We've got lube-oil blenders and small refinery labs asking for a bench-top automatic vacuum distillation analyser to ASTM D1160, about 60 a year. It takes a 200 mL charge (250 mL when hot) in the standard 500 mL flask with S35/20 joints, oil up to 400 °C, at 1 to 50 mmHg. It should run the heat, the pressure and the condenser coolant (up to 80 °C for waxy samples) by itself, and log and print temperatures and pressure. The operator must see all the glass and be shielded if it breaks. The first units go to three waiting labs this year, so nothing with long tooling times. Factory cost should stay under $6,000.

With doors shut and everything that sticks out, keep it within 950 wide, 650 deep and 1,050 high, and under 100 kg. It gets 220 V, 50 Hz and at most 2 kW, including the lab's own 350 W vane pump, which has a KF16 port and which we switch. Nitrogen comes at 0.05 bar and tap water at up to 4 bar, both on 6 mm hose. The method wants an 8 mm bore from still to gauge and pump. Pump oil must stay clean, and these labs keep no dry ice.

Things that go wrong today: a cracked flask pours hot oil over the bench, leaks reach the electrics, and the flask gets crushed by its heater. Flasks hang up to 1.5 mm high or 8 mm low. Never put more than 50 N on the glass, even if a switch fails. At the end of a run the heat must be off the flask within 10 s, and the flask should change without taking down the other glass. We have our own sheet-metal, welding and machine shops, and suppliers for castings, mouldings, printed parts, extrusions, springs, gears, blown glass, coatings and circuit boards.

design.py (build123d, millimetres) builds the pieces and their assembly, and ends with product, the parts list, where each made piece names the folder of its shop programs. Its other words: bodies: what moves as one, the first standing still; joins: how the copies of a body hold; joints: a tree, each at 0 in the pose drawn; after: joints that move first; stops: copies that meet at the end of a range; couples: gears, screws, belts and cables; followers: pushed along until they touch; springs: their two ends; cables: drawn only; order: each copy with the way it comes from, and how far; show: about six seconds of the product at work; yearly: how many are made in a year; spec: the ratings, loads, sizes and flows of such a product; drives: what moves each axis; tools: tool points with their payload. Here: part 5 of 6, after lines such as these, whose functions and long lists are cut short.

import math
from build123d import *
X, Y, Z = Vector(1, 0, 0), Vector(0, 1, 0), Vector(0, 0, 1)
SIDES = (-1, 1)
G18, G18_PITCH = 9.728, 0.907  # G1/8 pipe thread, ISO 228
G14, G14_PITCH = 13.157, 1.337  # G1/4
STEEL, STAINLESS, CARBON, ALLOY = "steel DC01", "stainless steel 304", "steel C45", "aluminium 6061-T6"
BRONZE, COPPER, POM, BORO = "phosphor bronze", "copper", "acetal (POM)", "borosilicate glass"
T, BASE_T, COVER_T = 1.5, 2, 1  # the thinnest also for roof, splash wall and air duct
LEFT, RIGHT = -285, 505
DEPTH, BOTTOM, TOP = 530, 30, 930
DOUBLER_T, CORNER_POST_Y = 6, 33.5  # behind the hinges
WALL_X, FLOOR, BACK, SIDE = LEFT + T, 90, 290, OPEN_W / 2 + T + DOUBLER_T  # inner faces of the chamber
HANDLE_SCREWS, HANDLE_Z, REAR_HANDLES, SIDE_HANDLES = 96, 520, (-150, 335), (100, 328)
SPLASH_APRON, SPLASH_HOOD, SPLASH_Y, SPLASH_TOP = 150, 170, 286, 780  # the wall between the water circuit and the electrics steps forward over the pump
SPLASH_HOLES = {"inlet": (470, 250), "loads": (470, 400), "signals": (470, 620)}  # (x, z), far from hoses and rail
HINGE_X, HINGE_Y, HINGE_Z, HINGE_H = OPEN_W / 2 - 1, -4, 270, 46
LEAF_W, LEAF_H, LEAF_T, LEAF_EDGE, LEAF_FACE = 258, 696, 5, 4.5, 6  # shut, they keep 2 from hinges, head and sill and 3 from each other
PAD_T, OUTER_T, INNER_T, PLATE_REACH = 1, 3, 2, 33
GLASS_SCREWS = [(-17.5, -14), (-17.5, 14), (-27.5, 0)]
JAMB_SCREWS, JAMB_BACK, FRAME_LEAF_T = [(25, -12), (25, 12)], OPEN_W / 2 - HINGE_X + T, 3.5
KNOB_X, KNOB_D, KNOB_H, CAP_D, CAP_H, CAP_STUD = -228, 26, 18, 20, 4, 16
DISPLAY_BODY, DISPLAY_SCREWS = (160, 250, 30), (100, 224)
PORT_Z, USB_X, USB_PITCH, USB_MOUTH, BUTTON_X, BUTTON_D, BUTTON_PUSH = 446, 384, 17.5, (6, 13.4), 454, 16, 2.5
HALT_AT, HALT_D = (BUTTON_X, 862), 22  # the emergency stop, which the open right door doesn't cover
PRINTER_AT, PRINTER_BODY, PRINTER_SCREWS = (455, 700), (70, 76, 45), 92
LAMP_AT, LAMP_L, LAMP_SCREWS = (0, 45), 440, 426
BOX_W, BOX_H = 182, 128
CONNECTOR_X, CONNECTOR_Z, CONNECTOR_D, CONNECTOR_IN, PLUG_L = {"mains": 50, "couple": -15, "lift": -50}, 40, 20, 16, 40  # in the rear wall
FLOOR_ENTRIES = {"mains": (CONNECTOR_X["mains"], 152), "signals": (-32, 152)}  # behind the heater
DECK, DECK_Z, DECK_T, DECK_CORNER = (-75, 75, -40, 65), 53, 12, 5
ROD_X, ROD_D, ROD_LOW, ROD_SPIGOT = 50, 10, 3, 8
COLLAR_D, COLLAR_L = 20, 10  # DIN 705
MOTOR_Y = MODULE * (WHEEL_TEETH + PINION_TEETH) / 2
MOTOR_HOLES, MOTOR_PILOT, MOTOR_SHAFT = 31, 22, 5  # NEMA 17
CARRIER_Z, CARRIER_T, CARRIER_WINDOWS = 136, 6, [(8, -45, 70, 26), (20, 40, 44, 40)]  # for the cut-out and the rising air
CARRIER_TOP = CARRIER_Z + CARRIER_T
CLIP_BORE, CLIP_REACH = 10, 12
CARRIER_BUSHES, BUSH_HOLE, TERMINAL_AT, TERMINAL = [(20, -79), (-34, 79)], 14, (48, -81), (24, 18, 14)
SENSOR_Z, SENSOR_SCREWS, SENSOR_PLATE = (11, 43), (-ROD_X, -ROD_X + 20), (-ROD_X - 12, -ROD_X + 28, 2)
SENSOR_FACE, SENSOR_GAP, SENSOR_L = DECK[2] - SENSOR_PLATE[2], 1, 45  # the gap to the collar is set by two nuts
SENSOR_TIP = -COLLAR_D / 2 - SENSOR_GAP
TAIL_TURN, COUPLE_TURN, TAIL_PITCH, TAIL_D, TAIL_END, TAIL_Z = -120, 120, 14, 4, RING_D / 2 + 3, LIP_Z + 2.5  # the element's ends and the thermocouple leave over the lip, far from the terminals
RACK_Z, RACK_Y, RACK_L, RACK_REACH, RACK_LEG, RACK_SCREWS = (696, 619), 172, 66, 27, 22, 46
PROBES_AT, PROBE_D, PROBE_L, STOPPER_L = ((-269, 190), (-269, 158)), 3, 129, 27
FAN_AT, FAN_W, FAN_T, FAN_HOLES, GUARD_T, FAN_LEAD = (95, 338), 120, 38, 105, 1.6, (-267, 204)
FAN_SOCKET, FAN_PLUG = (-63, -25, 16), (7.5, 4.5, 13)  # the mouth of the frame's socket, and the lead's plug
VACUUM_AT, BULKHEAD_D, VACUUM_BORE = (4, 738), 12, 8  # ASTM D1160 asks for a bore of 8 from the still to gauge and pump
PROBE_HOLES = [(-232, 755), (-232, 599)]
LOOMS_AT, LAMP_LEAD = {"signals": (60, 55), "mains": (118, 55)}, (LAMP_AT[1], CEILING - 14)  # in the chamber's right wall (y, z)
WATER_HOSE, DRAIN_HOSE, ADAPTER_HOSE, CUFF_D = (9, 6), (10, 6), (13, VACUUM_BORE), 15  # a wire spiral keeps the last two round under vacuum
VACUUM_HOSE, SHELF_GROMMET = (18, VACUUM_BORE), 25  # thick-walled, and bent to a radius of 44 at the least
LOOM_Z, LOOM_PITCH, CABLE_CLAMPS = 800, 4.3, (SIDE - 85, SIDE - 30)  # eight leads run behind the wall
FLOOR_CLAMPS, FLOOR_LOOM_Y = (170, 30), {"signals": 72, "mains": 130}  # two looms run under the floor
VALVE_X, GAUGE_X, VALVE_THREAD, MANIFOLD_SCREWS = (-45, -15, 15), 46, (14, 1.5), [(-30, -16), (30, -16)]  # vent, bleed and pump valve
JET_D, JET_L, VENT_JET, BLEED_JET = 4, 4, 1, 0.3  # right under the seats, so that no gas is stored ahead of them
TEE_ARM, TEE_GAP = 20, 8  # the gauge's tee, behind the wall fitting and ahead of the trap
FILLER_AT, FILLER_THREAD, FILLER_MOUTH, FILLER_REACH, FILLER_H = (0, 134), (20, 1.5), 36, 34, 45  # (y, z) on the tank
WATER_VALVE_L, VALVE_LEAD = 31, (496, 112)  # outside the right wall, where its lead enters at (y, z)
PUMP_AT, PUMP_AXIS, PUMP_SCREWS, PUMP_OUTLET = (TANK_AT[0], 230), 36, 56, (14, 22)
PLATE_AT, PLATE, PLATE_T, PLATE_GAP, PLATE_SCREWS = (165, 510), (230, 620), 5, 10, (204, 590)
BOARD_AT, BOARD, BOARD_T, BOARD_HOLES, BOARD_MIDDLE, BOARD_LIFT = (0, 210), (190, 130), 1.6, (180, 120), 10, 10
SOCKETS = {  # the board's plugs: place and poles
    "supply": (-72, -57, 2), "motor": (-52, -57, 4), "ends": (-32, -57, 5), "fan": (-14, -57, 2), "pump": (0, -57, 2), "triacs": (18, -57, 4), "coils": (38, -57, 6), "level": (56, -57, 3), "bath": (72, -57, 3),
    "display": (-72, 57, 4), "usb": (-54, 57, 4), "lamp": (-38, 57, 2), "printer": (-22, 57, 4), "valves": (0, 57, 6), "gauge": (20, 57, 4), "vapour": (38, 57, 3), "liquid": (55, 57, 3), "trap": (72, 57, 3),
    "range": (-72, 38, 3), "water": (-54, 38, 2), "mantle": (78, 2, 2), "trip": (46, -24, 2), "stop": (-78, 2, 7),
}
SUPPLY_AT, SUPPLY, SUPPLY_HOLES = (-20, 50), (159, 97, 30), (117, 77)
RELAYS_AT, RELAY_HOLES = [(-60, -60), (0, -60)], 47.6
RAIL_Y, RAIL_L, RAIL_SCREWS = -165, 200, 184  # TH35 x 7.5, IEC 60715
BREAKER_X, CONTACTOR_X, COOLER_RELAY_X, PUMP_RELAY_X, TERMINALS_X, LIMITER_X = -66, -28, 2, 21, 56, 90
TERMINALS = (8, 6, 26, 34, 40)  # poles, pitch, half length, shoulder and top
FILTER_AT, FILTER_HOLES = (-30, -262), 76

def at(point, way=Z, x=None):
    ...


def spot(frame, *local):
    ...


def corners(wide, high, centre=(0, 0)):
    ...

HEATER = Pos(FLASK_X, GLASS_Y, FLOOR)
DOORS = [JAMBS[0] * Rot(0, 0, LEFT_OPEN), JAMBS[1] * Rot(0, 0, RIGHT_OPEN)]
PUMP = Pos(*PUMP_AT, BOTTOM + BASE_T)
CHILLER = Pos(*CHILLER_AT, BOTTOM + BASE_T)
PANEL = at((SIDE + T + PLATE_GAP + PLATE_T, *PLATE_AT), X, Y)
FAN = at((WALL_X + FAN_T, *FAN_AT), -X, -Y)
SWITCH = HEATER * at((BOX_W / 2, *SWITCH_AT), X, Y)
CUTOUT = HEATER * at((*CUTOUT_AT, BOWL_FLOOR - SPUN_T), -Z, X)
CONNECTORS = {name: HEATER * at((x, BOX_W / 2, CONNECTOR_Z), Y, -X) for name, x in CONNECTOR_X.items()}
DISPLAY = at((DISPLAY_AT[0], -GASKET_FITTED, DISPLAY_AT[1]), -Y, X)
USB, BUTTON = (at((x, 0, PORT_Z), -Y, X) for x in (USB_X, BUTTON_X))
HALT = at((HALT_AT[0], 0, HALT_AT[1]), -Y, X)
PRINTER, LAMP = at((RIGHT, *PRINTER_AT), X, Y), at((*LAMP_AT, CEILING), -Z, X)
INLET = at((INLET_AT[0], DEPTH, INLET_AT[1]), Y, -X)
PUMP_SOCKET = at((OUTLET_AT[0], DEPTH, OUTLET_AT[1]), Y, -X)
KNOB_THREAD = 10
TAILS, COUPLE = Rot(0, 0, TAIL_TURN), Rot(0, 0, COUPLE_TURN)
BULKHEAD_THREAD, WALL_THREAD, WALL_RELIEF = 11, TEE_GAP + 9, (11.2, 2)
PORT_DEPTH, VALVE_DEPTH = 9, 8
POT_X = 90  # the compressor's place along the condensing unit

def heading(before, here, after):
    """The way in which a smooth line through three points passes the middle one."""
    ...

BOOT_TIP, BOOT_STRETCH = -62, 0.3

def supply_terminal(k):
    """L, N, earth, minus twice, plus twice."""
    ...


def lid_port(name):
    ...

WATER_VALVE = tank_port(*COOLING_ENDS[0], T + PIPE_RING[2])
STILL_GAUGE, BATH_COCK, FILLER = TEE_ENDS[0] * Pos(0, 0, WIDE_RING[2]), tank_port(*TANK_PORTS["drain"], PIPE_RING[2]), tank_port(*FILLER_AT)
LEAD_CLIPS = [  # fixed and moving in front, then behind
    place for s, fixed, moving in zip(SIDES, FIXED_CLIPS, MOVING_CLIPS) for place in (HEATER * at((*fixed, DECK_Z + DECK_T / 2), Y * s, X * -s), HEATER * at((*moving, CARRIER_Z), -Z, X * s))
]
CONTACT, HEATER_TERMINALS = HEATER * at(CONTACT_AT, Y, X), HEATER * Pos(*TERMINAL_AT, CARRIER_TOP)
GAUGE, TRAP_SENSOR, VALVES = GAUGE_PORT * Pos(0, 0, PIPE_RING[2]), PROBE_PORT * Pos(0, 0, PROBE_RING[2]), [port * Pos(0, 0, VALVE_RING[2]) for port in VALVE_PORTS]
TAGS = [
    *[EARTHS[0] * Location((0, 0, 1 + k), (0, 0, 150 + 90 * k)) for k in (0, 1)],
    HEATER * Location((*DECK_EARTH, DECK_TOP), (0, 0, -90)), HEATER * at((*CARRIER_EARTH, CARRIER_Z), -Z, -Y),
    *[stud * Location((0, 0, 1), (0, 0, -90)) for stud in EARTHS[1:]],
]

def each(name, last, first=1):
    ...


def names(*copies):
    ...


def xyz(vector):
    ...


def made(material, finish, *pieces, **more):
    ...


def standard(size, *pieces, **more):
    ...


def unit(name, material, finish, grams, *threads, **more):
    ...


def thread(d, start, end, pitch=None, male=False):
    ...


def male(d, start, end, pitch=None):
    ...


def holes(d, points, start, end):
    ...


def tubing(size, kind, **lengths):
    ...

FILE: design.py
def joined(how, *pairs):
    """Each pair names two copies, or a list of copies and the one or as many that they are joined to."""
    return [[a, names(others)[k % len(names(others))], how] for ones, others in pairs for k, a in enumerate(names(ones))]


def put(way, travel, *copies):
    return {"put": names(*copies), "from": xyz(way), "travel": travel}


def first(*copies):
    return {"put": names(*copies)}


def led(moves, *copies):
    return {"put": names(*copies), "path": [xyz(move) for move in moves]}


def group(name, *steps):
    return {"group": name, "steps": list(steps)}


def nutted(sheet, way, nuts):
    return group(sheet.lower(), first(sheet + "-1"), put(way, 30, nuts))


def door_steps(k):
    out, pair = Plane(DOORS[k]).y_dir * -1, lambda name: each(name, 2 * k + 2, 2 * k + 1)
    return [
        group(f"door {k + 1}", first(f"Door glass-{k + 1}"), put(out, 20, each("Glass sleeve", 6 * k + 6, 6 * k + 1)), put(out, 20, pair("Outer pad"), f"Knob washer-{2 * k + 1}"), put(-out, 20, pair("Inner pad"), pair("Strike"), f"Knob washer-{2 * k + 2}"),
              *[put(out, 60, f"Hinge glass leaf-{n}", f"Hinge frame leaf-{n}") for n in (2 * k + 1, 2 * k + 2)], put(-out, 20, pair("Hinge back plate")), put(-out, 20, each("Glass screw", 6 * k + 6, 6 * k + 1)),
              put(-out, 25, f"Knob cap-{k + 1}"), put(out, 25, f"Knob-{k + 1}")),
        put(-Y, 120, f"@door {k + 1}"), put(X * (1 - 2 * k), 20, each("Hinge screw", 4 * k + 4, 4 * k + 1)),
    ]


def door_body(k):
    twos = ("Hinge glass leaf", "Outer pad", "Inner pad", "Hinge back plate", "Knob washer", "Strike")
    return names([f"{name}-{k + 1}" for name in ("Door glass", "Knob", "Knob cap")], *[each(name, 2 * k + 2, 2 * k + 1) for name in twos], *[each(name, 6 * k + 6, 6 * k + 1) for name in ("Glass screw", "Glass sleeve")])


def cover_steps(which, out, stud, screws):
    earth, k = (f"Earth stud-{stud}", f"Earth tag-{stud + 3}", f"Earth washer-{stud + 2}", f"Earth nut-{stud}"), stud - 1
    grips = [put(out, 40, each("Cover handle", 2 * k, 2 * k - 1)), put(-out, 20, each("Handle screw", 4 * k, 4 * k - 3))]
    return [group(f"{which} cover".lower(), first(f"{which} cover-1"), *[put(-out, 20, name) for name in earth], *grips), put(out, 40, f"@{which} cover".lower()), put(out, 20, each(f"{which} screw", screws))]


def band_steps(band, liner, rear, standoff):
    return [group(f"{standoff} holder", first(f"{standoff} standoff-1"), put(-Y, 20, f"{band}-{rear}"), put(-Y, 40, f"{liner}-{rear}")), put(-Y, 350, f"@{standoff} holder")]


def close_band(band, liner, front, k):
    return [group(f"band {k}", first(f"{band}-{front}"), put(Y, 40, f"{liner}-{front}")), put(-Y, 300, f"@band {k}"), put(-Y, 20, each("Band screw", 2 * k, 2 * k - 1)), led([Y * 8, Z * -25, Y * -300], each("Band nut", 2 * k, 2 * k - 1))]


def cable(d, colour, *points):
    """Points on the frame; those given as (body, point) move with that body."""
    bodies = [p[0] if isinstance(p[0] if isinstance(p, tuple) else None, str) else "frame" for p in points]
    spots = [Vector(p if body == "frame" else p[1]) for body, p in zip(bodies, points)]
    ways = [(spots[1] - spots[0]).normalized(), *map(heading, spots, spots[1:], spots[2:]), (spots[-1] - spots[-2]).normalized()]
    return {"d": d, "finish": colour + " plastic", "through": [[body, xyz(p), xyz(way)] for body, p, way in zip(bodies, spots, ways)]}


def lead(frame, point, way, length=12):
    """A terminal, and the straight run of the lead that leaves it."""
    return [spot(frame, *point), spot(frame, *(Vector(point) + way * length))]


def panel(*point):
    return spot(PANEL, *point)


def heater(*point):
    return spot(HEATER, *point)


def lifted(*points):
    return [("heater", p) for p in points]


def socket(name, across=0):
    x, y, _ = SOCKETS[name]
    return lead(PANEL, (BOARD_AT[0] + x + across, BOARD_AT[1] + y, BOARD_LIFT + BOARD_T), Z, 22)


def pole(x, across, end, z=35, half=42):
    """The wire entry of a device on the rail, at its upper (1) or lower (-1) end."""
    return lead(PANEL, (x + across, RAIL_Y + end * half, z), Y * end)


def terminal(k, end):
    """Poles 0 to 3 are bridged as neutral, 4 to 7 as earth."""
    poles, pitch, half = TERMINALS[:3]
    return pole(TERMINALS_X, (k - (poles - 1) / 2) * pitch, end, 22, half)


def relay_screw(k, across, end):
    return lead(PANEL, (RELAYS_AT[k][0] + across * 12.7, RELAYS_AT[k][1] + end * 24, 18), Z, 14)


def supply_screw(k):
    return lead(PANEL * Pos(SUPPLY_AT), supply_terminal(k), X, 20)


def filter_tab(across, end):
    return lead(PANEL * Pos(FILTER_AT), (across * 15, end * 33.5, 20), Y * end, 8)


def crimp(k):
    return lead(TAGS[k], (17, 0, 2.2), X, 8)


def bunched(k, count, r):
    return r * math.cos(2 * math.pi * k / count), r * math.sin(2 * math.pi * k / count)


def loom(name, k, count):
    """The k-th lead of a loom, from the control bay through both its clamps under the chamber floor."""
    (y, z), (a, b) = LOOMS_AT[name], bunched(k, count, 4.2)
    clamped = [(x, FLOOR_LOOM_Y[name] + 4.5 * (k - (count - 1) / 2), FLOOR - 12) for x in (FLOOR_CLAMPS[0] + 20, *FLOOR_CLAMPS, FLOOR_CLAMPS[1] - 15)]
    return [(SIDE + 52 + b, y + a, z + 55), (SIDE + 12, y + a, z + b), (SIDE - 12, y + a, z + b), *clamped]


def to_plug(name, entry, k, count, across):
    """Up through the chamber floor behind the heater, and into a plug; across: its place in the grommet."""
    (x, y), (a, b), (u, v) = FLOOR_ENTRIES[entry], bunched(k, count, 2.2), across
    under = [(x + 62 + 2 * u, y - 80 - 2 * v, v - 22), (x + 10 + u, y - 20, v - 33)]
    return [heater(*p) for p in (*under, (x + u, y + v, -8), (x + u, y + v, 8), (CONNECTOR_X[name] + a, BOX_W / 2 + PLUG_L + 3, CONNECTOR_Z + b), (CONNECTOR_X[name] + a, BOX_W / 2 + PLUG_L, CONNECTOR_Z + b))]


def in_heater(name, a, b):
    """The pole of a connector inside the heater's base."""
    return lead(CONNECTORS[name], (-a, b, -CONNECTOR_IN), -Z, 3)


def mains_lane(k):
    """Under the deck, between its posts and the right guide rod."""
    return [*in_heater("mains", 0, 4 * k - 4), *[heater(x, y, z + 4 * k) for x, y, z in ((51, 52, 33), (58, 26, 28), (67, 0, 25), (53, -30, 24))]]

def flexing(loop, k):
    """The k-th of three leads to the moving heater, in front (0) or behind (1): through the deck's clip, round a loop that has 25 to spare at the top of the stroke, and through the carrier's clip."""
    s, (a, b) = SIDES[loop], bunched(k, 3, 2.2)
    low, high = (spot(place, 0, CLIP_REACH, CLIP_BORE / 2 + 1.6) for place in LEAD_CLIPS[2 * loop : 2 * loop + 2])
    bight = [low + (s * 51, a + s * 9, b + 5), high + (s * (50 - b), a - s * 3, -29), high + (s * 36, a, -5 - b)]
    return [*[low + (s * x, a, b) for x in (-10, 10)], *bight[:2], *lifted(bight[2], *[high + (s * x, a, -b) for x in (10, -8)])]


def through_carrier(bush, k):
    (x, y), (a, b) = CARRIER_BUSHES[bush], bunched(k, 2, 1.6)
    return lifted(heater(x + b, y + a, CARRIER_Z - 2), heater(x + b, y + a, CARRIER_TOP + 4))


def through_splash(name, k, count):
    """From the dry side of the splash wall to the wet one."""
    (x, z), (a, b) = SPLASH_HOLES[name], bunched(k, count, 4.6)
    return [(x + a, SPLASH_Y + y, z + b) for y in (-12, 12)]


def from_boot(frame, tab, turn):
    """From a tab of the inlet or the socket out through its boot's nozzle."""
    a, b = bunched(turn, 12, 1.7)
    return [*lead(frame, (*tab, -30), -Z, 1), *[spot(frame, a, b, z) for z in (-50, -51, BOOT_TIP - 2)]]


def from_rear(k):
    """The k-th lead that runs behind the chamber and round its corner to the board."""
    return [(x, y, LOOM_Z + LOOM_PITCH * k) for x, y in ((SIDE - 130, BACK + 12), *[(x, BACK + 12) for x in CABLE_CLAMPS], (SIDE + 10, BACK + 12), (SIDE + 55, BACK - 25))]


def rocker_tab(side, row):
    return lead(SWITCH, (side * 5.5, row * 6, -25), -Z, 8)


def heater_pole(side, row):
    return lifted(*lead(HEATER_TERMINALS, (side * TAIL_PITCH / 2, row * 4.5, TERMINAL[2] - 4), Z, 8)[::-1])


def from_tail(side):
    """From one of the element's ends down past the bowl's flange, and along the shell's front."""
    out = [spot(HEATER * TAILS, TAIL_END + r, side * TAIL_PITCH / 2, TAIL_Z - drop) for r, drop in ((0, 0), (1, 0), (8.5, 9))]
    return lifted(*out, heater(6 * side - 36, -88, 174 + 2 * side), heater(5, -88, 174 + 2 * side), heater(TERMINAL_AT[0] - side * TAIL_PITCH / 2 - 12, -87, 174 + 2 * side))


def from_couple(k):
    """From one of the twin thermocouple's pairs down to the carrier."""
    return lifted(*[spot(HEATER * COUPLE, TAIL_END + r, (1 - 2 * k) * spread, TAIL_Z - drop) for r, spread, drop in ((0, 0.7, 0), (1, 0.7, 0), (9.5, 1.4, 9))], heater(-44, 86 - 3 * k, 168))


def probe_lead(k, seat, name):
    """Parked; the loop behind the wall pays out when the probe goes to the column or the flask."""
    x, z = PROBE_HOLES[k]
    top = Vector(*PROBES_AT[k], RACK_Z[0] + seat + 50)
    arch = [(-265, 203, 796), (-257, 230, 780), (-242, 262, 759)] if k == 0 else [(-273, 146, 795), (-277, 146, 820), (-274, 168, 816), (-260, 196, 755), (-254, 218, 680), (-240, 258, 612)]
    loop = [(0, 40, -20), (0, 70, -70), (0, 115, -45), (10, 90, 25)] if k == 0 else [(-14, 40, 6), (-38, 110, 30), (-32, 160, 130), (4, 85, 196)]
    return cable(3.4, "light grey", top, top + Z * 12, *arch, *[(x, BACK + y, z) for y in (-10, -6, 6, 10)], *[(x + a, BACK + b, z + c) for a, b, c in loop], *[(x + a, BACK + b, LOOM_Z + LOOM_PITCH * k) for a, b in ((70, 26), (150, 13), (240, 12))], *from_rear(k), *socket(name)[::-1])


MAINS, HOT, BROWN, BLUE, GREEN = 2.8, 2.6, "brown", "blue", "green"
GREY, SILICONE, CERAMIC = "#b9bcbe paint", "#e8e8e0 plastic", "#efede4 paint"
HINGE, COLUMN, COCK_UNIT, CLAMP_UNIT = "glass door hinge for 5 mm glass, stop at 175 degrees, stainless", "ASTM D1160 vacuum-jacketed column with condensers, S35/20", "drain vessel 50 mL with PTFE stopcock", "three-finger laboratory clamp, 8 mm shank"
FOOT, THRUST, MOTOR = "levelling foot M10 x 40, base 40, 300 kg", "single-direction thrust ball bearing 51100, 10 x 24 x 9", "hybrid stepper motor NEMA 17, 40 long, with socket, 0.42 N m, 1.2 A"
FAN_UNIT, COOLER = "axial fan with brushless motor, 120 x 120 x 38, 24 V 7 W, 185 m3/h", "miniature refrigeration condensing unit R404A with drier and restrictor, 230 V, 200 W"
TOUCH, PUSH = "10.1 inch touch display module with clock, serial, 24 V 8 W", "panel push button 16 mm, latching, flush, 5 A, lit 24 V"
HALT_UNIT = "panel emergency stop 22 mm, red mushroom head 32 mm on yellow collar, latching, turn to release, two positive-opening contacts 24 V 1 A"
CARTRIDGE, PSU, FILTER = "screw-in cartridge heater M16 x 1.5, 230 V 500 W, cold for its first 70 mm, with thermal cut-out and potted head, IP67", "caged power supply 24 V 150 W, 6.5 A", "mains filter 250 V 10 A"
CONNECTOR_KINDS = {"Mains": "two poles and leading earth, 250 V 16 A", "Thermocouple": "four type K poles", "Lift": "nine poles, 5 A"}
MANTLE = "radiant heating mantle for a 500 mL flask, ceramic faced with silica cloth, rated 1000 C, 230 V 800 W, with twin type K thermocouple"
PROXIMITY, BATH_COCK_UNIT = "inductive proximity switch M8 x 1, 2 mm, PNP, 24 V", "drain cock G1/8 with hose tail, T handle, to 100 C"
PIPE_THREAD, WIDE_THREAD = male(G18, -0.9, -7, G18_PITCH), male(G14, -0.9, -7, G14_PITCH)
LIFT_AT = xyz(heater(0, 0, DECK_Z))

PIECES = {
    **made(STEEL, GREY, "Base", "Front panel", "Rear frame", "Roof", "Left side", "Right side", "Chamber wall", "Chamber floor", "Chamber ceiling", "Shelf", "Rear cover", "Side cover", "Jamb", "Hinge doubler", "Door rail"),
    **made(STEEL, GREY, "Corner post", "Wall doubler", "Air duct", "Shelf hanger", "Hatch", "Splash wall"),
    **made(STAINLESS, "stainless steel", "Heater base", "Heater shell", "Probe rack", "Column band", "Small band", "Strap", "Display clamp", "Sensor plate", "Bowl", "Heater cleat", "Tank body", "Tank end"),
    **made(STAINLESS, "stainless steel", "Trap can", "Trap floor", "Trap lid", "Dip tube", "Hose stub", "Buffer shell", "Buffer end", "Vacuum stub", "Tank lid", "Guide rod", "Core post", "Pump port"),
    **made(STAINLESS, "stainless steel", "Column standoff", "Condenser standoff", "Drain standoff", "Clamp post", "Knob", "Knob cap", "Wall fitting"),
    **made(STAINLESS, "stainless steel", "Yoke", "Contact bracket", "Tank port end", "Tank pipe", "Filler pipe", "Cooling coil"),
    **made("spring steel", "bright steel", "Heater spring"),
    **made(ALLOY, "aluminium", "Deck", "Deck post", "Bush housing", "Carrier", "Manifold", "Mounting plate"),
    **made(CARBON, "bright steel", "Lead screw", "Pinion"),
    **made(BRONZE, "bronze", "Lift nut"),
    **made(POM, "white plastic", "Wheel", "Trap post"),
    **made(COPPER, "copper", "Trap coil", "Liquid line", "Suction line"),
    **made("FR4", "green plastic", "Main board"),
    **standard("CLINCH M3", "Lamp nut", "Inlet nut", "Printer nut"),
    **standard("CLINCH M4", "Bath nut", "Rear nut", "Side nut", "Hatch nut", "Cleat nut"),
    **standard("CLINCH M5", "Floor nut", "Shelf nut"),
    **standard("CLINCH M6", "Chiller nut"),
    **standard("ISO4762 M3x6", "Board screw"),
    **standard("ISO4762 M3x8", "Supply screw"),
    **standard("ISO4762 M3x16", "Motor screw"),
    **standard("ISO4762 M3x20", "Heater terminal screw"),
    **standard("ISO4762 M4x6", "Earth screw"),
    **standard("ISO4762 M4x8", "Sensor plate screw", "Bath screw", "Display screw", "Gear screw", "Handle screw", "Contact bracket screw", "Lead clip screw"),
    **standard("ISO4762 M4x12", "Lift nut screw"),
    **standard("ISO4762 M4x8", "Band screw", finish="stainless steel"),
    **standard("ISO4762 M4x16", "Core post screw"),
    **standard("ISO4762 M4x10", "Core screw", finish="stainless steel"),
    **standard("ISO4762 M4x30", "Trap screw"),
    **standard("ISO4762 M5x8", "Cleat screw", "Strap screw"),
    **standard("ISO4762 M5x12", "Rod screw", "Plate screw"),
    **standard("ISO4762 M5x20", "Deck screw"),
    **standard("ISO4762 M5x50", "Manifold screw"),
    **standard("ISO4762 M6x10", "Chiller screw"),
    **standard("ISO4762 M6x16", "Wall screw"),
    **standard("ISO7380 M3x6", "Lamp screw", "Rack screw", finish="stainless steel"),
    **standard("ISO7380 M3x8", "Shell screw", "Printer screw", "Inlet screw", finish="stainless steel"),
    **standard("ISO7380 M4x6", "Rear screw", "Side screw", "Hatch screw", finish="stainless steel"),
    **standard("ISO7380 M4x8", "Heater screw", finish="stainless steel"),
    **standard("ISO7380 M4x10", "Hinge screw", finish="stainless steel"),
    **standard("ISO7380 M4x12", "Glass screw", finish="stainless steel"),
    **standard("ISO7380 M5x10", "Post screw"),
    **standard("ISO4026 M3x5", "Pinion screw"),
    **standard("ISO4026 M4x5", "Clamp post screw"),
    **standard("ISO4026 M5x6", "Collar screw"),
    **standard("TAPPING 5.5x9.5", "Fan screw"),
    **standard("ISO4032 M3", "Rack nut", "USB nut"),
    **standard("ISO4032 M3", "Cut-out nut", finish="stainless steel"),
    **standard("ISO4032 M4", "Band nut", "Earth nut"),
    **standard("ISO4032 M10", "Weld nut"),
    **standard("ISO4035 M8x1", "End switch nut", "Contact switch nut"),
    **standard("ISO4035 M10", "Foot nut"),
    **standard("ISO4035 M12x1", "Bulkhead nut"),
    **standard("ISO7089 M5", "Plate washer"),
    **standard("NYLON M6", "Knob washer"),
    "Wall washer": unit("thick washer DIN 7349 M6, 17 x 3, zinc steel", "zinc steel", "zinc steel", 4.6),
    "Rod washer": unit("thick washer DIN 7349 M5, 15 x 2, zinc steel", "zinc steel", "zinc steel", 2.4),
    "Cover pin": unit("weld pin 5 x 15, ISO 13918 UT, steel 4.8", "steel", GREY, 2.3),
    "Cover handle": unit("bow handle, 96 between its M4 holes", "aluminium", "aluminium", 30, *holes(4, [(s * HANDLE_SCREWS / 2, 0) for s in SIDES], 0, 10)),
    "Stop screw": unit("shoulder screw ISO 7379, 8 x 90, M6", "steel", "blackened steel", 42, male(6, 0, -11)),
    "Lead clip": unit("P-clip 10 mm, lined with silicone, for M4", STAINLESS, "stainless steel", 4),
    "Carrier grommet": unit("silicone grommet for a 14 mm hole, 14 x 10, 6 mm panel", "silicone rubber", SILICONE, 1.3, flexible=True),
    "Heater terminals": unit("porcelain terminal block, two shrouded poles, 400 V 16 A, to 350 C", "ceramic", CERAMIC, 17),
    "Contact switch": unit(PROXIMITY + ", high-temperature type to 120 C", STAINLESS, "stainless steel", 14, male(8, 0, SENSOR_L, 1)),
    "Cut-out stud": unit("weld stud M3 x 8, ISO 13918 PT, stainless A2", STAINLESS, "stainless steel", 0.5, male(3, 2, 8)),
    **{f"{name} connector": unit(f"keyed circular panel connector M20 x 1, {kind}", "nylon", "black plastic", 14, male(CONNECTOR_D, 0, -8, 1), male(CONNECTOR_D, 3, 10, 1)) for name, kind in CONNECTOR_KINDS.items()},
    **{f"{name} plug": unit(f"keyed circular plug with screw ring and cable grip, {kind}", "nylon", "black plastic", 18, thread(CONNECTOR_D, (0, 0, 4), (0, 0, 10.5), 1)) for name, kind in CONNECTOR_KINDS.items()},
    "Connector nut": unit("lock nut M20 x 1 of the panel connector", "nickel-plated brass", "nickel", 3.5, thread(CONNECTOR_D, (0, 0, 0), (0, 0, 3), 1)),
    "Probe seal": unit("flat sealing ring DIN 7603 6.5 x 9.5 x 1, copper, for M6", COPPER, "copper", 0.3),
    "Port seal": unit("flat sealing ring DIN 7603 10 x 13.5 x 1, copper, for G1/8", COPPER, "copper", 0.6),
    "Wide port seal": unit("flat sealing ring DIN 7603 13.5 x 17 x 1.5, copper, for G1/4", COPPER, "copper", 1.1),
    "Valve seal": unit("flat sealing ring DIN 7603 14 x 18 x 1.5, copper, for M14", COPPER, "copper", 1.3),
    "Hose clip": unit("wire spring hose clip for a 9 mm hose", "stainless spring steel", "stainless steel", 0.6, flexible=True),
    "Cable clamp": unit("self-adhesive cable clamp, 38 x 16 inside", "nylon", "white plastic", 2.6),
    "Display gasket": unit("self-adhesive foam gasket 2 mm", "EPDM foam", "black foam", 1.5),
    "Wheel pin": unit("spring pin ISO 8752, 3 x 20", "spring steel", "blackened steel", 0.6),
    "Earth washer": unit("serrated lock washer DIN 6798 A 4.3", "spring steel", "zinc steel", 0.1),
    "Foot stud": unit(FOOT, "zinc steel", "zinc steel", 41, male(10, 0, 40)),
    "Foot base": unit(FOOT, "nylon", "black plastic", 8),
    "Hose grommet": unit("rubber grommet for a 14 mm hole, 14 x 10, 1.5 mm panel", "NBR rubber", "black rubber", 1, flexible=True),
    "Lead grommet": unit("rubber grommet for a 6 mm hole, 6 x 4, 1.5 mm panel", "NBR rubber", "black rubber", 0.2, flexible=True),
    "Loom grommet": unit("rubber grommet for a 20 mm hole, 20 x 15, 1.5 mm panel", "NBR rubber", "black rubber", 1.9, flexible=True),
    "Splash grommet": unit("rubber grommet for a 20 mm hole, 20 x 15, 1 mm panel", "NBR rubber", "black rubber", 1.7, flexible=True),
    "Apron grommet": unit("rubber grommet for a 6 mm hole, 6 x 3.4, 1 mm panel", "NBR rubber", "black rubber", 0.2, flexible=True),
    "Shelf grommet": unit("rubber grommet for a 25 mm hole, 25 x 19, 1.5 mm panel", "NBR rubber", "black rubber", 2.4, flexible=True),
    "Door glass": unit("toughened glass 258 x 696 x 5, drilled", "glass", "clear", 2243),
    "Glass sleeve": unit("nylon screw sleeve of the glass door hinge, 5.9 x 4.1 x 4.8", "nylon", "white plastic", 0.08),
    "Hinge frame leaf": unit(HINGE, STAINLESS, "chrome", 46),
    "Hinge glass leaf": unit(HINGE, STAINLESS, "chrome", 36, *[thread(4, (x, LEAF_FACE - PAD_T, z), (x, LEAF_FACE - PAD_T - OUTER_T, z)) for x, z in GLASS_SCREWS]),
    "Hinge back plate": unit("back plate of the glass door hinge", STAINLESS, "chrome", 20),
    "Outer pad": unit("gasket of the glass door hinge, 1 mm", "PVC", "light grey plastic", 2),
    "Inner pad": unit("gasket of the glass door hinge, 1 mm", "PVC", "light grey plastic", 2),
    "Strike": unit("self-adhesive strike plate 18 x 10 x 1", "zinc steel", "zinc steel", 1.4),
    "Door magnet": unit("neodymium block magnet 20 x 6 x 2", "neodymium", "nickel", 1.8),
    "Heater switch": unit("snap-in rocker switch, two poles, 250 V 16 A", "nylon", "black plastic", 12),
    "Bush": unit("sintered bronze bush 10 x 14 x 10", "sintered bronze", "bronze", 5),
    "Thrust race": unit(THRUST, "bearing steel 100Cr6", "ground steel", 12.4),
    "Thrust shaft washer": unit(THRUST, "bearing steel 100Cr6", "ground steel", 7.6),
    "Circlip": unit("shaft circlip DIN 471 10 x 1", "spring steel", "blackened steel", 0.4, flexible=True),
    "Lift motor": unit(MOTOR, "aluminium", "black paint", 276, *holes(3, corners(MOTOR_HOLES, MOTOR_HOLES), 0, -4.5)),
    "Motor shaft": unit(MOTOR, "steel", "bright steel", 4),
    "End switch": unit(PROXIMITY, "nickel-plated brass", "nickel", 14, male(8, 0, SENSOR_L, 1)),
    "Collar": unit("shaft collar DIN 705 A, 10 x 20 x 10", "zinc steel", "zinc steel", 17, thread(5, (0, COLLAR_D / 2, COLLAR_L / 2), (0, ROD_D / 2, COLLAR_L / 2))),
    "Cut-out": unit("ceramic bimetal disc thermostat, 200 C, opens when hot, 10 A", "ceramic", CERAMIC, 6),
    "Insulating cup": unit("microporous silica insulating cup for a 500 mL mantle, sealed face, 0.03 W/mK, to 1000 C", "microporous ceramic", CERAMIC, 45),
    "Upper ring": unit("ceramic fibre board ring 180 x 108 x 14, rebated", "ceramic fibre board", "#a58a5c paint", 60),
    "Mantle": unit(MANTLE, "ceramic fibre", "#d8d0bc paint", 110),
    "Mantle thermocouple": unit(MANTLE, "Inconel 600", "stainless steel", 3),
    "Top plate": unit("ceramic flask support board 150 x 150 x 3", "ceramic", CERAMIC, 85),
    "Flask": unit("ASTM D1160 distillation flask 500 mL with thermowell, S35/20", "quartz glass", "clear", 185),
    "Column": unit(COLUMN, BORO, "clear", 480),
    "Column jacket": unit(COLUMN, BORO, "chrome", 175),  # fused to the column
    "Receiver": unit("ASTM D1160 jacketed receiver 200 mL, S35/20", BORO, "clear", 370),
    "Vacuum adapter": unit("vacuum adapter S35/20 with hose tail", BORO, "clear", 30),
    "Pinch clip": unit("pinch clip for spherical joint S35, sprung, with locking screw", STAINLESS, "stainless steel", 55),
    "Drain vessel": unit(COCK_UNIT, BORO, "clear", 40),
    "Cock plug": unit(COCK_UNIT, "PTFE", "white plastic", 12),
    "Cock nut": unit(COCK_UNIT, "polypropylene", "#b3202c plastic", 1.2),
    "Drain stopper": unit("FKM stopper with hose tail, 17 mm", "FKM rubber", "dark grey rubber", 7),
    "Column liner": unit("self-adhesive silicone sponge strip 20 x 4, extra soft, 24 kPa at 30 %", "silicone foam", SILICONE, 2),
    "Small liner": unit("self-adhesive silicone sponge strip 14 x 3, soft, 60 kPa at 30 %", "silicone foam", SILICONE, 0.7),
    "Receiver clamp": unit(CLAMP_UNIT, "zinc alloy", "chrome", 95),
    "Clamp sleeves": unit(CLAMP_UNIT, "silicone rubber", SILICONE, 1),
    "Clamp knob": unit(CLAMP_UNIT, "ABS", "#2038a8 plastic", 2),
    "Vapour probe": unit("Pt100 sensor 3 x 156, class A, to 400 C", STAINLESS, "stainless steel", 14),
    "Liquid probe": unit("Pt100 sensor 3 x 129, class A, to 450 C", STAINLESS, "stainless steel", 13),
    "Probe stopper": unit("PTFE thermometer adapter 14/23, vacuum-tight on 3 mm", "PTFE", "white plastic", 10),
    "Fan frame": unit(FAN_UNIT, "PBT", "black plastic", 180),
    "Fan rotor": unit(FAN_UNIT, "PBT", "black plastic", 124),
    "Fan plug": unit("keyed fan plug, two poles", "PVC", "black plastic", 1),
    "Fan guard": unit("wire finger guard for a 120 mm fan", "steel", "black steel", 28),
    "Trap probe": unit("screw-in Pt100 sensor M6, 3 x 100", STAINLESS, "stainless steel", 16, male(6, 0, -7)),
    "Trap lagging": unit("closed-cell pipe insulation 89 x 15, slit, with end cap", "rubber foam", "black foam", 100),
    "Liquid line lagging": unit("self-adhesive closed-cell insulation tape, wound 5 thick", "rubber foam", "black foam", 4),
    "Suction line lagging": unit("self-adhesive closed-cell insulation tape, wound 5 thick", "rubber foam", "black foam", 7),
    "Solenoid valve": unit("cartridge solenoid valve M14 x 1.5, 2/2, shut at rest, 24 V 5 W", "brass", "black plastic", 95, male(VALVE_THREAD[0], 0, -8, VALVE_THREAD[1])),
    "Vacuum sensor": unit("absolute pressure transmitter 0 to 1600 hPa, G1/8, 4 to 20 mA, 24 V", STAINLESS, "stainless steel", 140, PIPE_THREAD),
    "Still gauge": unit("capacitance diaphragm vacuum gauge 0 to 133 hPa, 0.2 % of reading, G1/4, 0 to 10 V, 24 V", STAINLESS, "stainless steel", 220, WIDE_THREAD),
    "Gauge tee": unit("tee G1/4, female all round", STAINLESS, "stainless steel", 75, *[thread(G14, way * TEE_ARM, way * (TEE_ARM - 11), G14_PITCH) for way in (X, -X, -Y)]),
    "Wall fitting nut": unit("pipe lock nut G1/4, DIN 431", STAINLESS, "stainless steel", 7, thread(G14, (0, 0, 0), (0, 0, 5), G14_PITCH)),
    "Vacuum fitting": unit("hose barb fitting G1/4, bore 8 mm, straight, brass", "brass", "brass", 17, WIDE_THREAD),
    "Vacuum elbow": unit("adjustable hose barb elbow G1/4, bore 8 mm, brass", "brass", "brass", 38, WIDE_THREAD),
    "Gas port": unit("bulkhead hose barb fitting M12 x 1, hose 6 mm on both sides, brass", "brass", "brass", 26, male(BULKHEAD_D, 0, -BULKHEAD_THREAD, 1)),
    "Vent jet": unit("orifice screw M4 x 4, bore 1 mm, brass", "brass", "brass", 0.3, male(JET_D, 0, -JET_L)),
    "Bleed jet": unit("orifice screw M4 x 4, bore 0.3 mm, brass", "brass", "brass", 0.3, male(JET_D, 0, -JET_L)),
    "Relief valve": unit("relief valve G1/8 with hose tail, FKM seat, opens at 0.07 bar", "brass", "brass", 32, PIPE_THREAD),
    "Port plug": unit("screw plug DIN 908 G1/8, brass", "brass", "brass", 7, PIPE_THREAD),
    "Hose fitting": unit("hose barb fitting G1/8, hose 6 mm, straight, brass", "brass", "brass", 13, PIPE_THREAD),
    "Condenser": unit(COOLER, "zinc steel", "zinc steel", 2900),
    "Compressor": unit(COOLER, "steel", "black paint", 6000),
    "Compressor terminals": unit(COOLER, "nylon", "black plastic", 90),
    "Chiller pipes": unit(COOLER, "copper", "copper", 150),
    "Tank lagging": unit("self-adhesive closed-cell insulation sheet 10 mm", "rubber foam", "black foam", 40),
    "Bath heater": unit(CARTRIDGE, STAINLESS, "stainless steel", 105, male(16, 0, -6, 1.5)),
    "Bath heater terminals": unit(CARTRIDGE, "ceramic", CERAMIC, 10),
    "Bath probe": unit("screw-in Pt100 sensor M8 x 1, 4 x 100", STAINLESS, "stainless steel", 25, male(8, 0, -6, 1)),
    "Level sensor": unit("optical level switch M8 x 1, 24 V", STAINLESS, "stainless steel", 22, male(8, 0, -6, 1)),
    "Filler neck": unit("elbow filler neck M20 x 1.5, mouth M36 x 1.5", "nylon", "black plastic", 28, male(FILLER_THREAD[0], 0, -9, FILLER_THREAD[1]), thread(FILLER_MOUTH, (0, FILLER_H, FILLER_REACH), (0, FILLER_H - 12, FILLER_REACH), 1.5)),
    "Filler cap": unit("vented filler cap M36 x 1.5", "nylon", "black plastic", 20, male(FILLER_MOUTH, 0, -8, 1.5)),
    "Sight glass": unit("column level gauge, 76 between its bolts, with O-rings, to 100 C", "polyamide", "clear", 26),
    "Banjo bolt": unit("banjo bolt G1/8 of the level gauge", "brass", "nickel", 17, male(G18, -16, -24, G18_PITCH)),
    "Bath cock": unit(BATH_COCK_UNIT, "brass", "nickel", 36, PIPE_THREAD),
    "Bath cock plug": unit(BATH_COCK_UNIT, "brass", "black plastic", 10),
    "Water valve": unit("solenoid water valve G1/8, 2/2, shut at rest, 0 to 10 bar, 24 V 5 W, IP65", "brass", "black plastic", 150, PIPE_THREAD, thread(G18, (0, 0, WATER_VALVE_L), (0, 0, WATER_VALVE_L - PORT_DEPTH), G18_PITCH)),
    "Water pump": unit("brushless circulation pump 24 V 10 W, 5 L/min, to 100 C", "PPS", "black plastic", 190),
    **tubing(WATER_HOSE, "water", suction=60, feed=490, receiver=610, arm=735, **{"return": 685}),
    **tubing(DRAIN_HOSE, "wire-spiral oil-proof FVMQ", drain=240),
    **tubing(ADAPTER_HOSE, "wire-spiral vacuum", adapter=240),
    **tubing(VACUUM_HOSE, "thick-walled 60 Shore A vacuum", trap=290, manifold=430, buffer=270, pump=260),
    **tubing(WATER_HOSE, "gas", gas=185, relief=350),
    "Display": unit(TOUCH, "ABS", "black plastic", 760, *holes(4, corners(*DISPLAY_SCREWS), -DISPLAY_BODY[2], 8 - DISPLAY_BODY[2])),
    "Display screen": unit(TOUCH, "TFT LCD", "#a9e4ee plastic", 105),
    "USB module": unit("panel USB host module, two type A sockets, serial, 5 V", "ABS", "black plastic", 22),
    "USB stud": unit("weld stud M3 x 10, ISO 13918 PT, steel 4.8, copper plated", "steel", "copper", 0.6, male(3, 2, 10)),
    "Earth stud": unit("weld stud M4 x 10, ISO 13918 PT, steel 4.8, copper plated", "steel", "copper", 1.1, male(4, 2, 10)),
    "Weld bush": unit("threaded weld bush M5, 14 x 10", "mild steel", GREY, 10, *holes(5, [(0, 0)], PLATE_GAP, 0)),
    "Power button body": unit(PUSH, STAINLESS, "stainless steel", 14, male(BUTTON_D, 0, -15, 1)),
    "Power button": unit(PUSH, "polycarbonate", "#4aa8ff plastic", 0.5),
    "Power button nut": unit("lock nut M16 x 1 of the push button", "nickel-plated brass", "nickel", 2, thread(BUTTON_D, (0, 0, 0), (0, 0, 3), 1)),
    "Emergency stop": unit(HALT_UNIT, "nylon", "#f0c000 plastic", 22, male(HALT_D, 0, -15, 1)),
    "Emergency stop head": unit(HALT_UNIT, "nylon", "#b3202c plastic", 10),
    "Emergency stop nut": unit("lock nut M22 x 1 of the emergency stop", "nickel-plated brass", "nickel", 6, thread(HALT_D, (0, 0, 0), (0, 0, 3), 1)),
    "Printer": unit("panel thermal printer 58 mm, serial, 24 V 12 W", "ABS", "dark grey plastic", 170),
    "Mains inlet": unit("IEC appliance inlet with switch and fuse, C14, 10 A, screwed", "nylon", "black plastic", 30),
    "Pump socket": unit("IEC appliance outlet F, 250 V 10 A, screwed", "nylon", "black plastic", 16),
    "Inlet boot": unit("insulating boot for the appliance inlet", "soft PVC", "black rubber", 11, flexible=True),
    "Socket boot": unit("insulating boot for the appliance outlet", "soft PVC", "black rubber", 8, flexible=True),
    "Chamber lamp": unit("LED light bar 440 mm, 24 V 6 W", "aluminium", "white plastic", 95),
    "Earth tag": unit("ring tongue terminal M4, 1.5 mm2", "tinned copper", "tin", 0.7),
    "Board standoff": unit("brass board pillar M3 x 10, male and female", "brass", "brass", 2.1, male(3, 0, -6), *holes(3, [(0, 0)], BOARD_LIFT, BOARD_LIFT - 7)),
    "Power supply": unit(PSU, "aluminium", "aluminium", 460, *holes(3, corners(*SUPPLY_HOLES), 0, 3.5)),
    "Supply terminals": unit(PSU, "PBT", "black plastic", 20),
    "Solid-state relay": unit("solid-state relay 250 V 25 A, zero crossing, control 4 to 32 V DC", "PBT", "black plastic", 103),
    "Mains filter": unit(FILTER, "tinned steel", "tin", 140),
    "Filter terminals": unit(FILTER, "nylon", "black plastic", 5),
    "Rail": unit("mounting rail TH35 x 7.5, 200 long", "zinc steel", "zinc steel", 70),
    "Breaker": unit("residual-current circuit breaker, two poles, C10, 30 mA", "nylon", "white plastic", 190),
    "Contactor": unit("modular contactor, two poles, 25 A, coil 24 V DC", "nylon", "white plastic", 200),
    "Cooler relay": unit("modular relay 16 A, coil 24 V DC", "nylon", "white plastic", 75),
    "Pump relay": unit("modular relay 16 A, coil 24 V DC", "nylon", "white plastic", 75),
    "Mantle limiter": unit("modular temperature limiter for a type K thermocouple, latching, set to 850 C, trips on a broken or shorted lead, with signal contact, 24 V", "nylon", "white plastic", 80),
    "Terminal block": unit("rail terminal block, four neutral and four earth poles, 2.5 mm2", "nylon", "grey plastic", 70),
}
PIECES["Knob"]["threads"] = holes(6, [(0, 0)], 0, KNOB_THREAD)
PIECES["Hinge doubler"]["threads"] = [thread(4, (JAMB_BACK, y - HINGE_Y, z), (JAMB_BACK + DOUBLER_T, y - HINGE_Y, z)) for y, z in JAMB_SCREWS]
PIECES["Knob cap"]["threads"] = [male(6, -2, -CAP_STUD)]

# Supply. Mains, 220 V 10 A: inlet with switch and fuse, filter, breaker; the contactor feeds the mantle (800 W, first solid-state relay,
#   then the heater's mains plug, rocker switch and cut-out), the bath heater (500 W, second solid-state relay), the condensing unit (200 W, cooler relay)
#   and the socket of the vacuum pump, a two-stage vane pump that stands outside (350 W, pump relay).
#   The cabinet, both covers, the heater's fixed and moving parts, the bath, the compressor, the socket and the supply each have an earth lead.
#   Behind the splash wall nothing live is open: inlet and socket have boots, and the bath heater's head is potted.
# 24 V 6.5 A: power supply, straight to the limiter, and through the latching front button (5 A) to the main board and its 4 A fuse. The button
#   drops the board, and with it the lift motor, the fan and the contactor's coil. 5 V 2 A and 3.3 V 0.3 A: converter and regulator on the board.
# Mantle: its face reaches 800 C at full power. Each half of the twin thermocouple has its own green lead, IEC 60584-3, in another loom and loop than the mains.
#   One ("mantle") lets the board hold the face there; the other works the limiter, which lies in the contactor's coil circuit and drops it
#   at 850 C without the board. The limiter's second contact tells the board ("trip").
# Emergency stop ("stop", the only plug with seven poles): one contact breaks the 24 V of the contactor's coil, which only crosses the board in copper;
#   by the other the board knows to lower the heater and to keep the contactor off until a new start.
# Lift motor: the board's stepper driver, socket "motor", set to 0.3 A a phase so that it stalls at about 220 N. It rises while
#   its key on the screen is held, until the contact switch opens. Its screw locks itself, so it has no brake. The end switches see
#   the lower collar about 10 mm before each stop, and steps are counted from there. All three switches: "ends". Both leads go through the lift plug.
# A MOSFET each: "fan" 0.3 A, "pump" 0.4 A, "lamp" 0.25 A, three "valves" 0.2 A, the tap-water valve ("water") 0.2 A, which opens only while the bath
#   is too warm, three "coils" 0.1 A and the solid-state relays' inputs, "triacs".
# Pressure: the still gauge ("gauge") is read in steps of 0.4 Pa by a converter with its own reference; the vacuum sensor ("range") follows
#   pumping down, venting and overpressure. A 10 ms pulse of the bleed valve lets 3 Pa of nitrogen into the 6.7 L.
# Pt100 sensors: "vapour", "liquid", "trap", "bath". Level sensor: "level". Display, USB, printer: serial links.
# Board plugs: JST XH where pin 1 is 24 V; PH for the 5 V USB module, the Pt100s and the thermocouple; VH for supply and lift motor.
# Heater and fan are unplugged in the chamber. The leads in the bay are tied into looms, and are drawn without their plugs
LIVE_NEUTRAL = ((-1, BROWN), (1, BLUE))
CABLES = [
    *[cable(MAINS, colour, *from_boot(INLET, (4 * s, 17), 3 - 2 * s), (465 - 2 * s, 380, 282), *through_splash("inlet", 1 + s, 4)[::-1], (440, 225 + 4 * s, 222), (345, 145 + 12 * s, 186), *filter_tab(s, -1)[::-1]) for s, colour in LIVE_NEUTRAL],
    cable(MAINS, GREEN, *from_boot(INLET, (0, -11.5), 9), (446, 446, 314), (420, 458, 345), (412, 500, 392), *crimp(0)[::-1]),
    cable(MAINS, GREEN, *crimp(1), (432, 500, 348), (432, 420, 320), (465, 340, 265), *through_splash("inlet", 1, 4)[::-1], (440, 246, 260), (335, 242, 280), *terminal(7, -1)[::-1]),
    cable(MAINS, GREEN, *crimp(4), (372, 495, 245), (440, 430, 220), (468, 345, 235), *through_splash("inlet", 3, 4)[::-1], (440, 238, 246), (335, 236, 270), *terminal(6, -1)[::-1]),
    cable(MAINS, GREEN, *crimp(5), (490, 225, 240), (450, 205, 190), (390, 212, 195), (330, 226, 258), *terminal(5, -1)[::-1]),
    *[cable(MAINS, colour, *filter_tab(s, 1)[:1], *pole(BREAKER_X, 9 * s, -1)[:1]) for s, colour in LIVE_NEUTRAL],
    *[cable(MAINS, colour, *pole(BREAKER_X, 9 * s, 1), panel(-47 + 9 * s, -98, 42 + 4 * s), *pole(CONTACTOR_X, 9 * s, 1)[::-1]) for s, colour in LIVE_NEUTRAL],
    *[cable(MAINS, colour, *pole(BREAKER_X, 18 * k - 9, 1, 42), panel(-20, -75, 62 + 4 * k), panel(85 + 5 * k, -20, 35), *supply_screw(k)[::-1]) for k, colour in enumerate((BROWN, BLUE))],
    cable(MAINS, GREEN, *terminal(7, 1), panel(100, -20, 28), *supply_screw(2)[::-1]),
    cable(MAINS, BLUE, *pole(CONTACTOR_X, 9, -1), panel(8, -232, 32), *terminal(0, -1)[::-1]),
    *[cable(MAINS, BROWN, *pole(CONTACTOR_X, -9, -1, 30 + 5 * k), panel(-37, -218 - 4 * k, 70 + 5 * k), panel(-42 + 15 * k, -165, 90 + 4 * k), *relay_screw(k, -1, -1)[::-1]) for k in (0, 1)],
    cable(MAINS, BROWN, *pole(CONTACTOR_X, -9, -1, 24), panel(-17, -230, 24), *pole(COOLER_RELAY_X, 0, -1, 24)[::-1]),
    *[
        cable(MAINS, colour, *start, *loom("mains", k, 3), *to_plug("mains", "mains", k, 3, bunched(k, 3, 2.5)))
        for k, (colour, start) in enumerate(((BROWN, [*relay_screw(0, 1, -1), panel(-62, -112, 80), panel(-66, -200, 100)]), (BLUE, [*terminal(1, -1), panel(5, -275, 52)]), (GREEN, [*terminal(4, -1), panel(14, -285, 52)])))
    ],
    cable(MAINS, BROWN, *mains_lane(0), heater(43, -52, 24), heater(47, -65, 25.5), *rocker_tab(-1, -1)[::-1]),
    cable(MAINS, BLUE, *mains_lane(1), heater(47, -47, 27), *rocker_tab(1, -1)[::-1]),
    cable(MAINS, GREEN, *mains_lane(2), heater(40, -54, 36), heater(29, -72, 52), *crimp(2)[::-1]),
    cable(HOT, GREEN, *crimp(2), heater(43, -69, 72), heater(56, -57, 76), heater(42, -45, 76), *flexing(0, 0), *lifted(heater(20, -64, 126), heater(56, -72, 128), *crimp(3)[::-1])),
    cable(HOT, "white", *rocker_tab(-1, 1), heater(36, -62, 50), heater(20, -50, 67), *flexing(0, 1), *lifted(heater(-10, -71, 126), heater(-4, -72, 113), heater(-4, -69, 106), heater(-5, -61, 102), heater(-5, -54, 105), *lead(CUTOUT, (0, 6, 22), Z, 15)[::-1])),
    cable(HOT, "white", *lifted(*lead(CUTOUT, (0, -6, 22), Z, 6), heater(6, -43, 110), heater(18, -66, 113)), *through_carrier(0, 0), *lifted(heater(21, -78, 160), heater(31, -77, 170)), *heater_pole(-1, 1)),
    cable(HOT, "white", *rocker_tab(1, 1), heater(40, -53, 50), heater(22, -46, 64), *flexing(0, 2), *lifted(heater(-2, -76, 123), heater(12, -80, 122)), *through_carrier(0, 1), *lifted(heater(37, -78, 178)), *heater_pole(1, 1)),
    *[{**cable(HOT, "white", *from_tail(s), *heater_pole(-s, -1)), "finish": "white fabric"} for s in SIDES],  # nickel wire in glass braid, to 400 C
    *[
        cable(2.6, GREEN, *start, *loom("signals", 3 + k, 5), *to_plug("couple", "signals", k, 2, (3, 3 - 4 * k)))
        for k, start in enumerate(([*pole(LIMITER_X, 0, -1), panel(60, -270, 70), panel(-60, -320, 75)], [*socket("mantle"), panel(20, 170, 70), panel(-92, 80, 64), panel(-108, -250, 56)]))
    ],
    *[
        cable(2.6, GREEN, *in_heater("couple", 0, 3 - 6 * k), heater(-25, 64, 43 - 5 * k), heater(-44, 66, 47 - 4 * k), heater(-58 - 3 * k, 71, 60), *flexing(1, 1 + k), *lifted(heater(-26, 75 + 2 * k, 126)), *through_carrier(1, 1 - k), *from_couple(1 - k)[::-1])
        for k in (0, 1)
    ],
    *[cable(2.2, colour, *supply_screw(k), panel(100 + 4 * s, 30, 30), panel(LIMITER_X + 8 + 4 * s, -60, 30), *pole(LIMITER_X, 4 * s, 1, 28)[::-1]) for s, k, colour in ((-1, 4, "black"), (1, 6, "red"))],
    cable(3, "grey", *pole(LIMITER_X, 4, 1, 42), panel(104, -40, 50), panel(85, 140, 58), *socket("trip")[::-1]),
    cable(4, "grey", *socket("motor"), panel(-100, 90, 45), panel(-108, -250, 40), *loom("signals", 1, 5), *to_plug("lift", "signals", 0, 2, (-2, -2.5))),
    cable(4, "black", *socket("ends"), panel(-98, 85, 52), panel(-108, -250, 46), *loom("signals", 2, 5), *to_plug("lift", "signals", 1, 2, (-3, 2.5))),
    cable(4, "grey", *in_heater("lift", 4, -3), heater(-38, 40, 27), *[heater(x, y, 18.5) for x, y in ((-28, 1), (-24, -9), (-14, -13), (-4, -9))], *lead(HEATER, (0, MOTOR_Y - 27, DECK_Z - 34.5), -Y)[::-1]),
    *[
        cable(3, "black", *in_heater("lift", -1, 8 * k - 4), *[heater(x, y, z + (36 + 8 * k - z) * share) for x, y, share in ((-55, 35, 0.8), (-78, -12, 0.4), (-78, -60, 0.1), (-64, -78, 0))], *lead(HEATER, (-ROD_X, SENSOR_TIP - SENSOR_L, z), -Y, 8)[::-1])
        for k, z in enumerate(SENSOR_Z)
    ],
    cable(3, "black", *in_heater("lift", -4, 0), heater(-55, 50, 38), heater(-68, 38, 37), heater(-81, 52, 41), heater(-79, 70, 54), *flexing(1, 0),
          *lifted(heater(-36, 70, 124), heater(-48, 76, 110), heater(-36, 85, 103), *lead(CONTACT, (0, 0, SENSOR_L), Z, 4)[::-1])),
    cable(2.6, "black", *socket("fan"), panel(-96, 80, 58), panel(-108, -250, 51), *loom("signals", 0, 5), (-150, 120, 60), (-240, 190, 55), (*FAN_LEAD, FLOOR - 8), (*FAN_LEAD, FLOOR + 10), (-265, 200, 270), *lead(FAN * at(FAN_SOCKET, -X, Z), (0, 0, FAN_PLUG[2] / 2), Z, 8)[::-1]),
    cable(MAINS, BROWN, *pole(COOLER_RELAY_X, 0, -1, 40), panel(12, -228, 40), *pole(PUMP_RELAY_X, 0, -1, 40)[::-1]),
    *[
        cable(MAINS, colour, *start, (355, 222 + 5 * k, 428), (450, 246, 412 + 3 * k), *through_splash("loads", 1 + k, 9), (467 - 3 * k, 380, 428), *from_boot(PUMP_SOCKET, (7 * k - 7, 0), 7 - 4 * k)[::-1])
        for k, (colour, start) in enumerate(((BROWN, pole(PUMP_RELAY_X, 0, 1)), (GREEN, terminal(4, 1)), (BLUE, terminal(1, 1))))
    ],
    *[
        cable(MAINS, colour, *start, (365, 218 + 5 * k, 415), (452, 243, 396 + 3 * k), *through_splash("loads", 7 + k, 9), (455 + 3 * k, 360, 385), (365 + 4 * k, 430, 300), *lead(lid_port("heater"), (4 * k - 4, 0, 22), Z, 20)[::-1])
        for k, (colour, start) in enumerate(((BROWN, relay_screw(1, 1, -1)), (BLUE, terminal(2, 1)), (GREEN, terminal(5, 1))))
    ],
    *[
        cable(MAINS, colour, *start, (360, 236 + 5 * k, 408), (446, 252, 402 - 3 * k), *through_splash("loads", 4 + k, 9), (440, 340, 388 - 4 * k), (320, 350, 310 - 4 * k), (225, 395 + 6 * k, 215), *lead(CHILLER, (POT_X + 104, 8 * k - 8, 135), X, 15)[::-1])
        for k, (colour, start) in enumerate(((BROWN, pole(COOLER_RELAY_X, 0, 1)), (BLUE, terminal(3, 1)), (GREEN, terminal(6, 1))))
    ],
    cable(2.2, "red", *supply_screw(5), panel(88, 40, 60), (440, 100, 455), *lead(BUTTON, (-4, 0, -33), -Z)[::-1]),
    cable(2.2, "red", *lead(BUTTON, (4, 0, -33), -Z), (420, 85, 540), *socket("supply", -2.5)[::-1]),
    cable(2.2, "black", *supply_screw(3), panel(86, 55, 52), panel(-30, 120, 52), *socket("supply", 2.5)[::-1]),
    cable(1.4, "red", *lead(BUTTON, (4, 0, -33), -Z, 5), spot(BUTTON, 4, 5, -43), *lead(BUTTON, (0, 4, -33), -Z, 5)[::-1]),
    cable(1.4, "black", *lead(BUTTON, (0, -4, -33), -Z), (435, 105, 462), panel(92, 35, 55), *supply_screw(4)[::-1]),

    cable(3.4, "black", *socket("pump"), panel(0, 100, 100), panel(-40, -250, 112), (360, 105, 115), *[(PUMP_AT[0], SPLASH_APRON + y, BOTTOM + BASE_T + PUMP_AXIS) for y in (-14, -8)], *lead(PUMP, (0, -45, PUMP_AXIS), -Y)[::-1]),
    *[cable(1.6, colour, *socket("triacs", 5 * k - 2.5 + s), panel(10 * k + 3 * s, 90, 48), *relay_screw(k, s, 1)[::-1]) for k in (0, 1) for s, colour in ((-1, "red"), (1, "black"))],
    *[cable(3, "grey", *socket("coils", 5 * k - 5), panel(36 + 4 * k, 80, 50), panel(25 + 0.6 * x, -80, 50), *pole(x, 0, 1, 15)[::-1]) for k, x in enumerate((LIMITER_X, COOLER_RELAY_X, PUMP_RELAY_X))],
    cable(3, "grey", *pole(LIMITER_X, -4, 1, 42), panel(60, -88, 60), panel(5, -88, 56), *pole(CONTACTOR_X, 0, 1, 15)[::-1]),
    *[
        cable(3, "grey", *socket(name), (440, 236 + 6 * k, 632), *through_splash("signals", 2 + k, 4), (455 + 5 * k, 345, 570), (410, 385 + 35 * k, 330), *lead(lid_port(port), (0, 0, 18), Z, 25)[::-1])
        for k, (name, port) in enumerate((("bath", "probe"), ("level", "level")))
    ],
    cable(3.4, "black", *socket("water"), (440, 215, 665), *through_splash("signals", 0, 4), (484, 350, 570), (490, 420, 300), (475, 490, 150), *[(RIGHT + x, *VALVE_LEAD) for x in (-10, -4, 4, 8)], *lead(WATER_VALVE, (26, 19, WATER_VALVE_L / 2 + 2.5), Y, 3)[::-1]),
    cable(4, "grey", *socket("display"), (355, 85, 765), *lead(DISPLAY, (0, 64, -DISPLAY_BODY[2] - 6), -Z)[::-1]),
    cable(4, "grey", *socket("stop"), (412, 94, 785), *lead(HALT, (0, 0, -30), -Z)[::-1]),
    cable(4, "grey", *socket("usb"), (375, 112, 730), (392, 80, 510), *lead(USB, (0, 0, -26), -Z)[::-1]),
    cable(4, "grey", *socket("printer"), (400, 175, 745), (462, 240, 645), *through_splash("signals", 1, 4), (440, 365, 650), (415, 430, 692), *lead(PRINTER, (0, 0, -PRINTER_BODY[2]), -Z)[::-1]),
    *[cable(1.4, colour, *socket("lamp", 1.25 * s), (325, 85 + s, 815), *[Vector(SIDE + x, *LAMP_LEAD) + Y * 0.8 * s for x in (10, -10)], *lead(LAMP, (LAMP_L / 2 - 15, -2 * s, 8), X)[::-1]) for s, colour in ((-1, "red"), (1, "black"))],
    probe_lead(0, STOPPER_L, "vapour"),
    probe_lead(1, 0, "liquid"),
    *[cable(3, "black", *lead(VALVES[k], (0, -15, 34), Z, 25), (-185 + 12 * k, BACK + 20, 750), (-135 + 12 * k, BACK + 13, LOOM_Z + LOOM_PITCH * (2 + k)), *from_rear(2 + k), *socket("valves", 5 * k - 5)[::-1]) for k in range(3)],
    cable(4, "grey", *lead(GAUGE, (0, 0, 82), Z, 14), (-84, BACK + 62, 738), (-70, BACK + 42, 795), (-15, BACK + 14, LOOM_Z + 5 * LOOM_PITCH), *from_rear(5), *socket("range")[::-1]),
    cable(4, "grey", *lead(STILL_GAUGE, (0, 0, 90), Z), (-142, BACK + 30, 775), (-110, BACK + 26, 822), (-40, BACK + 14, LOOM_Z + 7 * LOOM_PITCH), *from_rear(7), *socket("gauge")[::-1]),
    cable(3.4, "light grey", *lead(TRAP_SENSOR, (0, 0, 18), Z), (85, 445, 815), (118, 360, 827), *from_rear(6), *socket("trap")[::-1]),
]

INTO_CHAMBER, FROM_REAR, FROM_SIDE = [Z * 25, Y * -260], [Z * 45, Y * 330], [Y * 70, X * 220]
ORDER = [
    first("Base-1"), put(-Z, 20, each("Chiller nut", 4), each("Bath nut", 6)), put(Z, 30, each("Weld nut", 4), each("Hatch nut", 6)),
    group("chamber wall", first("Chamber wall-1"), put(X, 40, each("Weld bush", 4)), put(Y, 20, each("Wall doubler", 4))), put(Z, 40, "@chamber wall"),
    nutted("Chamber floor", -Z, each("Floor nut", 4)), put(-Y, 320, "@chamber floor"),
    nutted("Chamber ceiling", Z, each("Lamp nut", 2)), put(-Y, 320, "@chamber ceiling"),
    group("shelf", first("Shelf-1"), put(Z, 20, each("Shelf nut", 4)), put(-Z, 30, each("Shelf nut", 6, 5))), put(Y, 240, "@shelf"), put(X, 20, "Shelf hanger-1"),
    put(-X, 40, "Left side-1"), put(-Y, 50, "Corner post-1"), *[led([Z * 20, Y * 200], f"Air duct-{k}") for k in (2, 1)],
    *[group(f"jamb {k + 1}", first(f"Jamb-{k + 1}"), put(X * s, 20, each("Hinge doubler", 2 * k + 2, 2 * k + 1))) for k, s in enumerate(SIDES)],
    group("front", first("Front panel-1"), put(Y, 40, "@jamb 1"), put(Y, 40, "@jamb 2"), put(Y, 50, each("Door rail", 2)), put(Y, 40, each("USB stud", 2))), put(-Y, 60, "@front"),
    group("rear", first("Rear frame-1"), put(-Y, 30, each("Rear nut", 8), each("Inlet nut", 4), "Earth stud-1"), put(Y, 20, each("Cover pin", 2))), put(Y, 40, "@rear"),
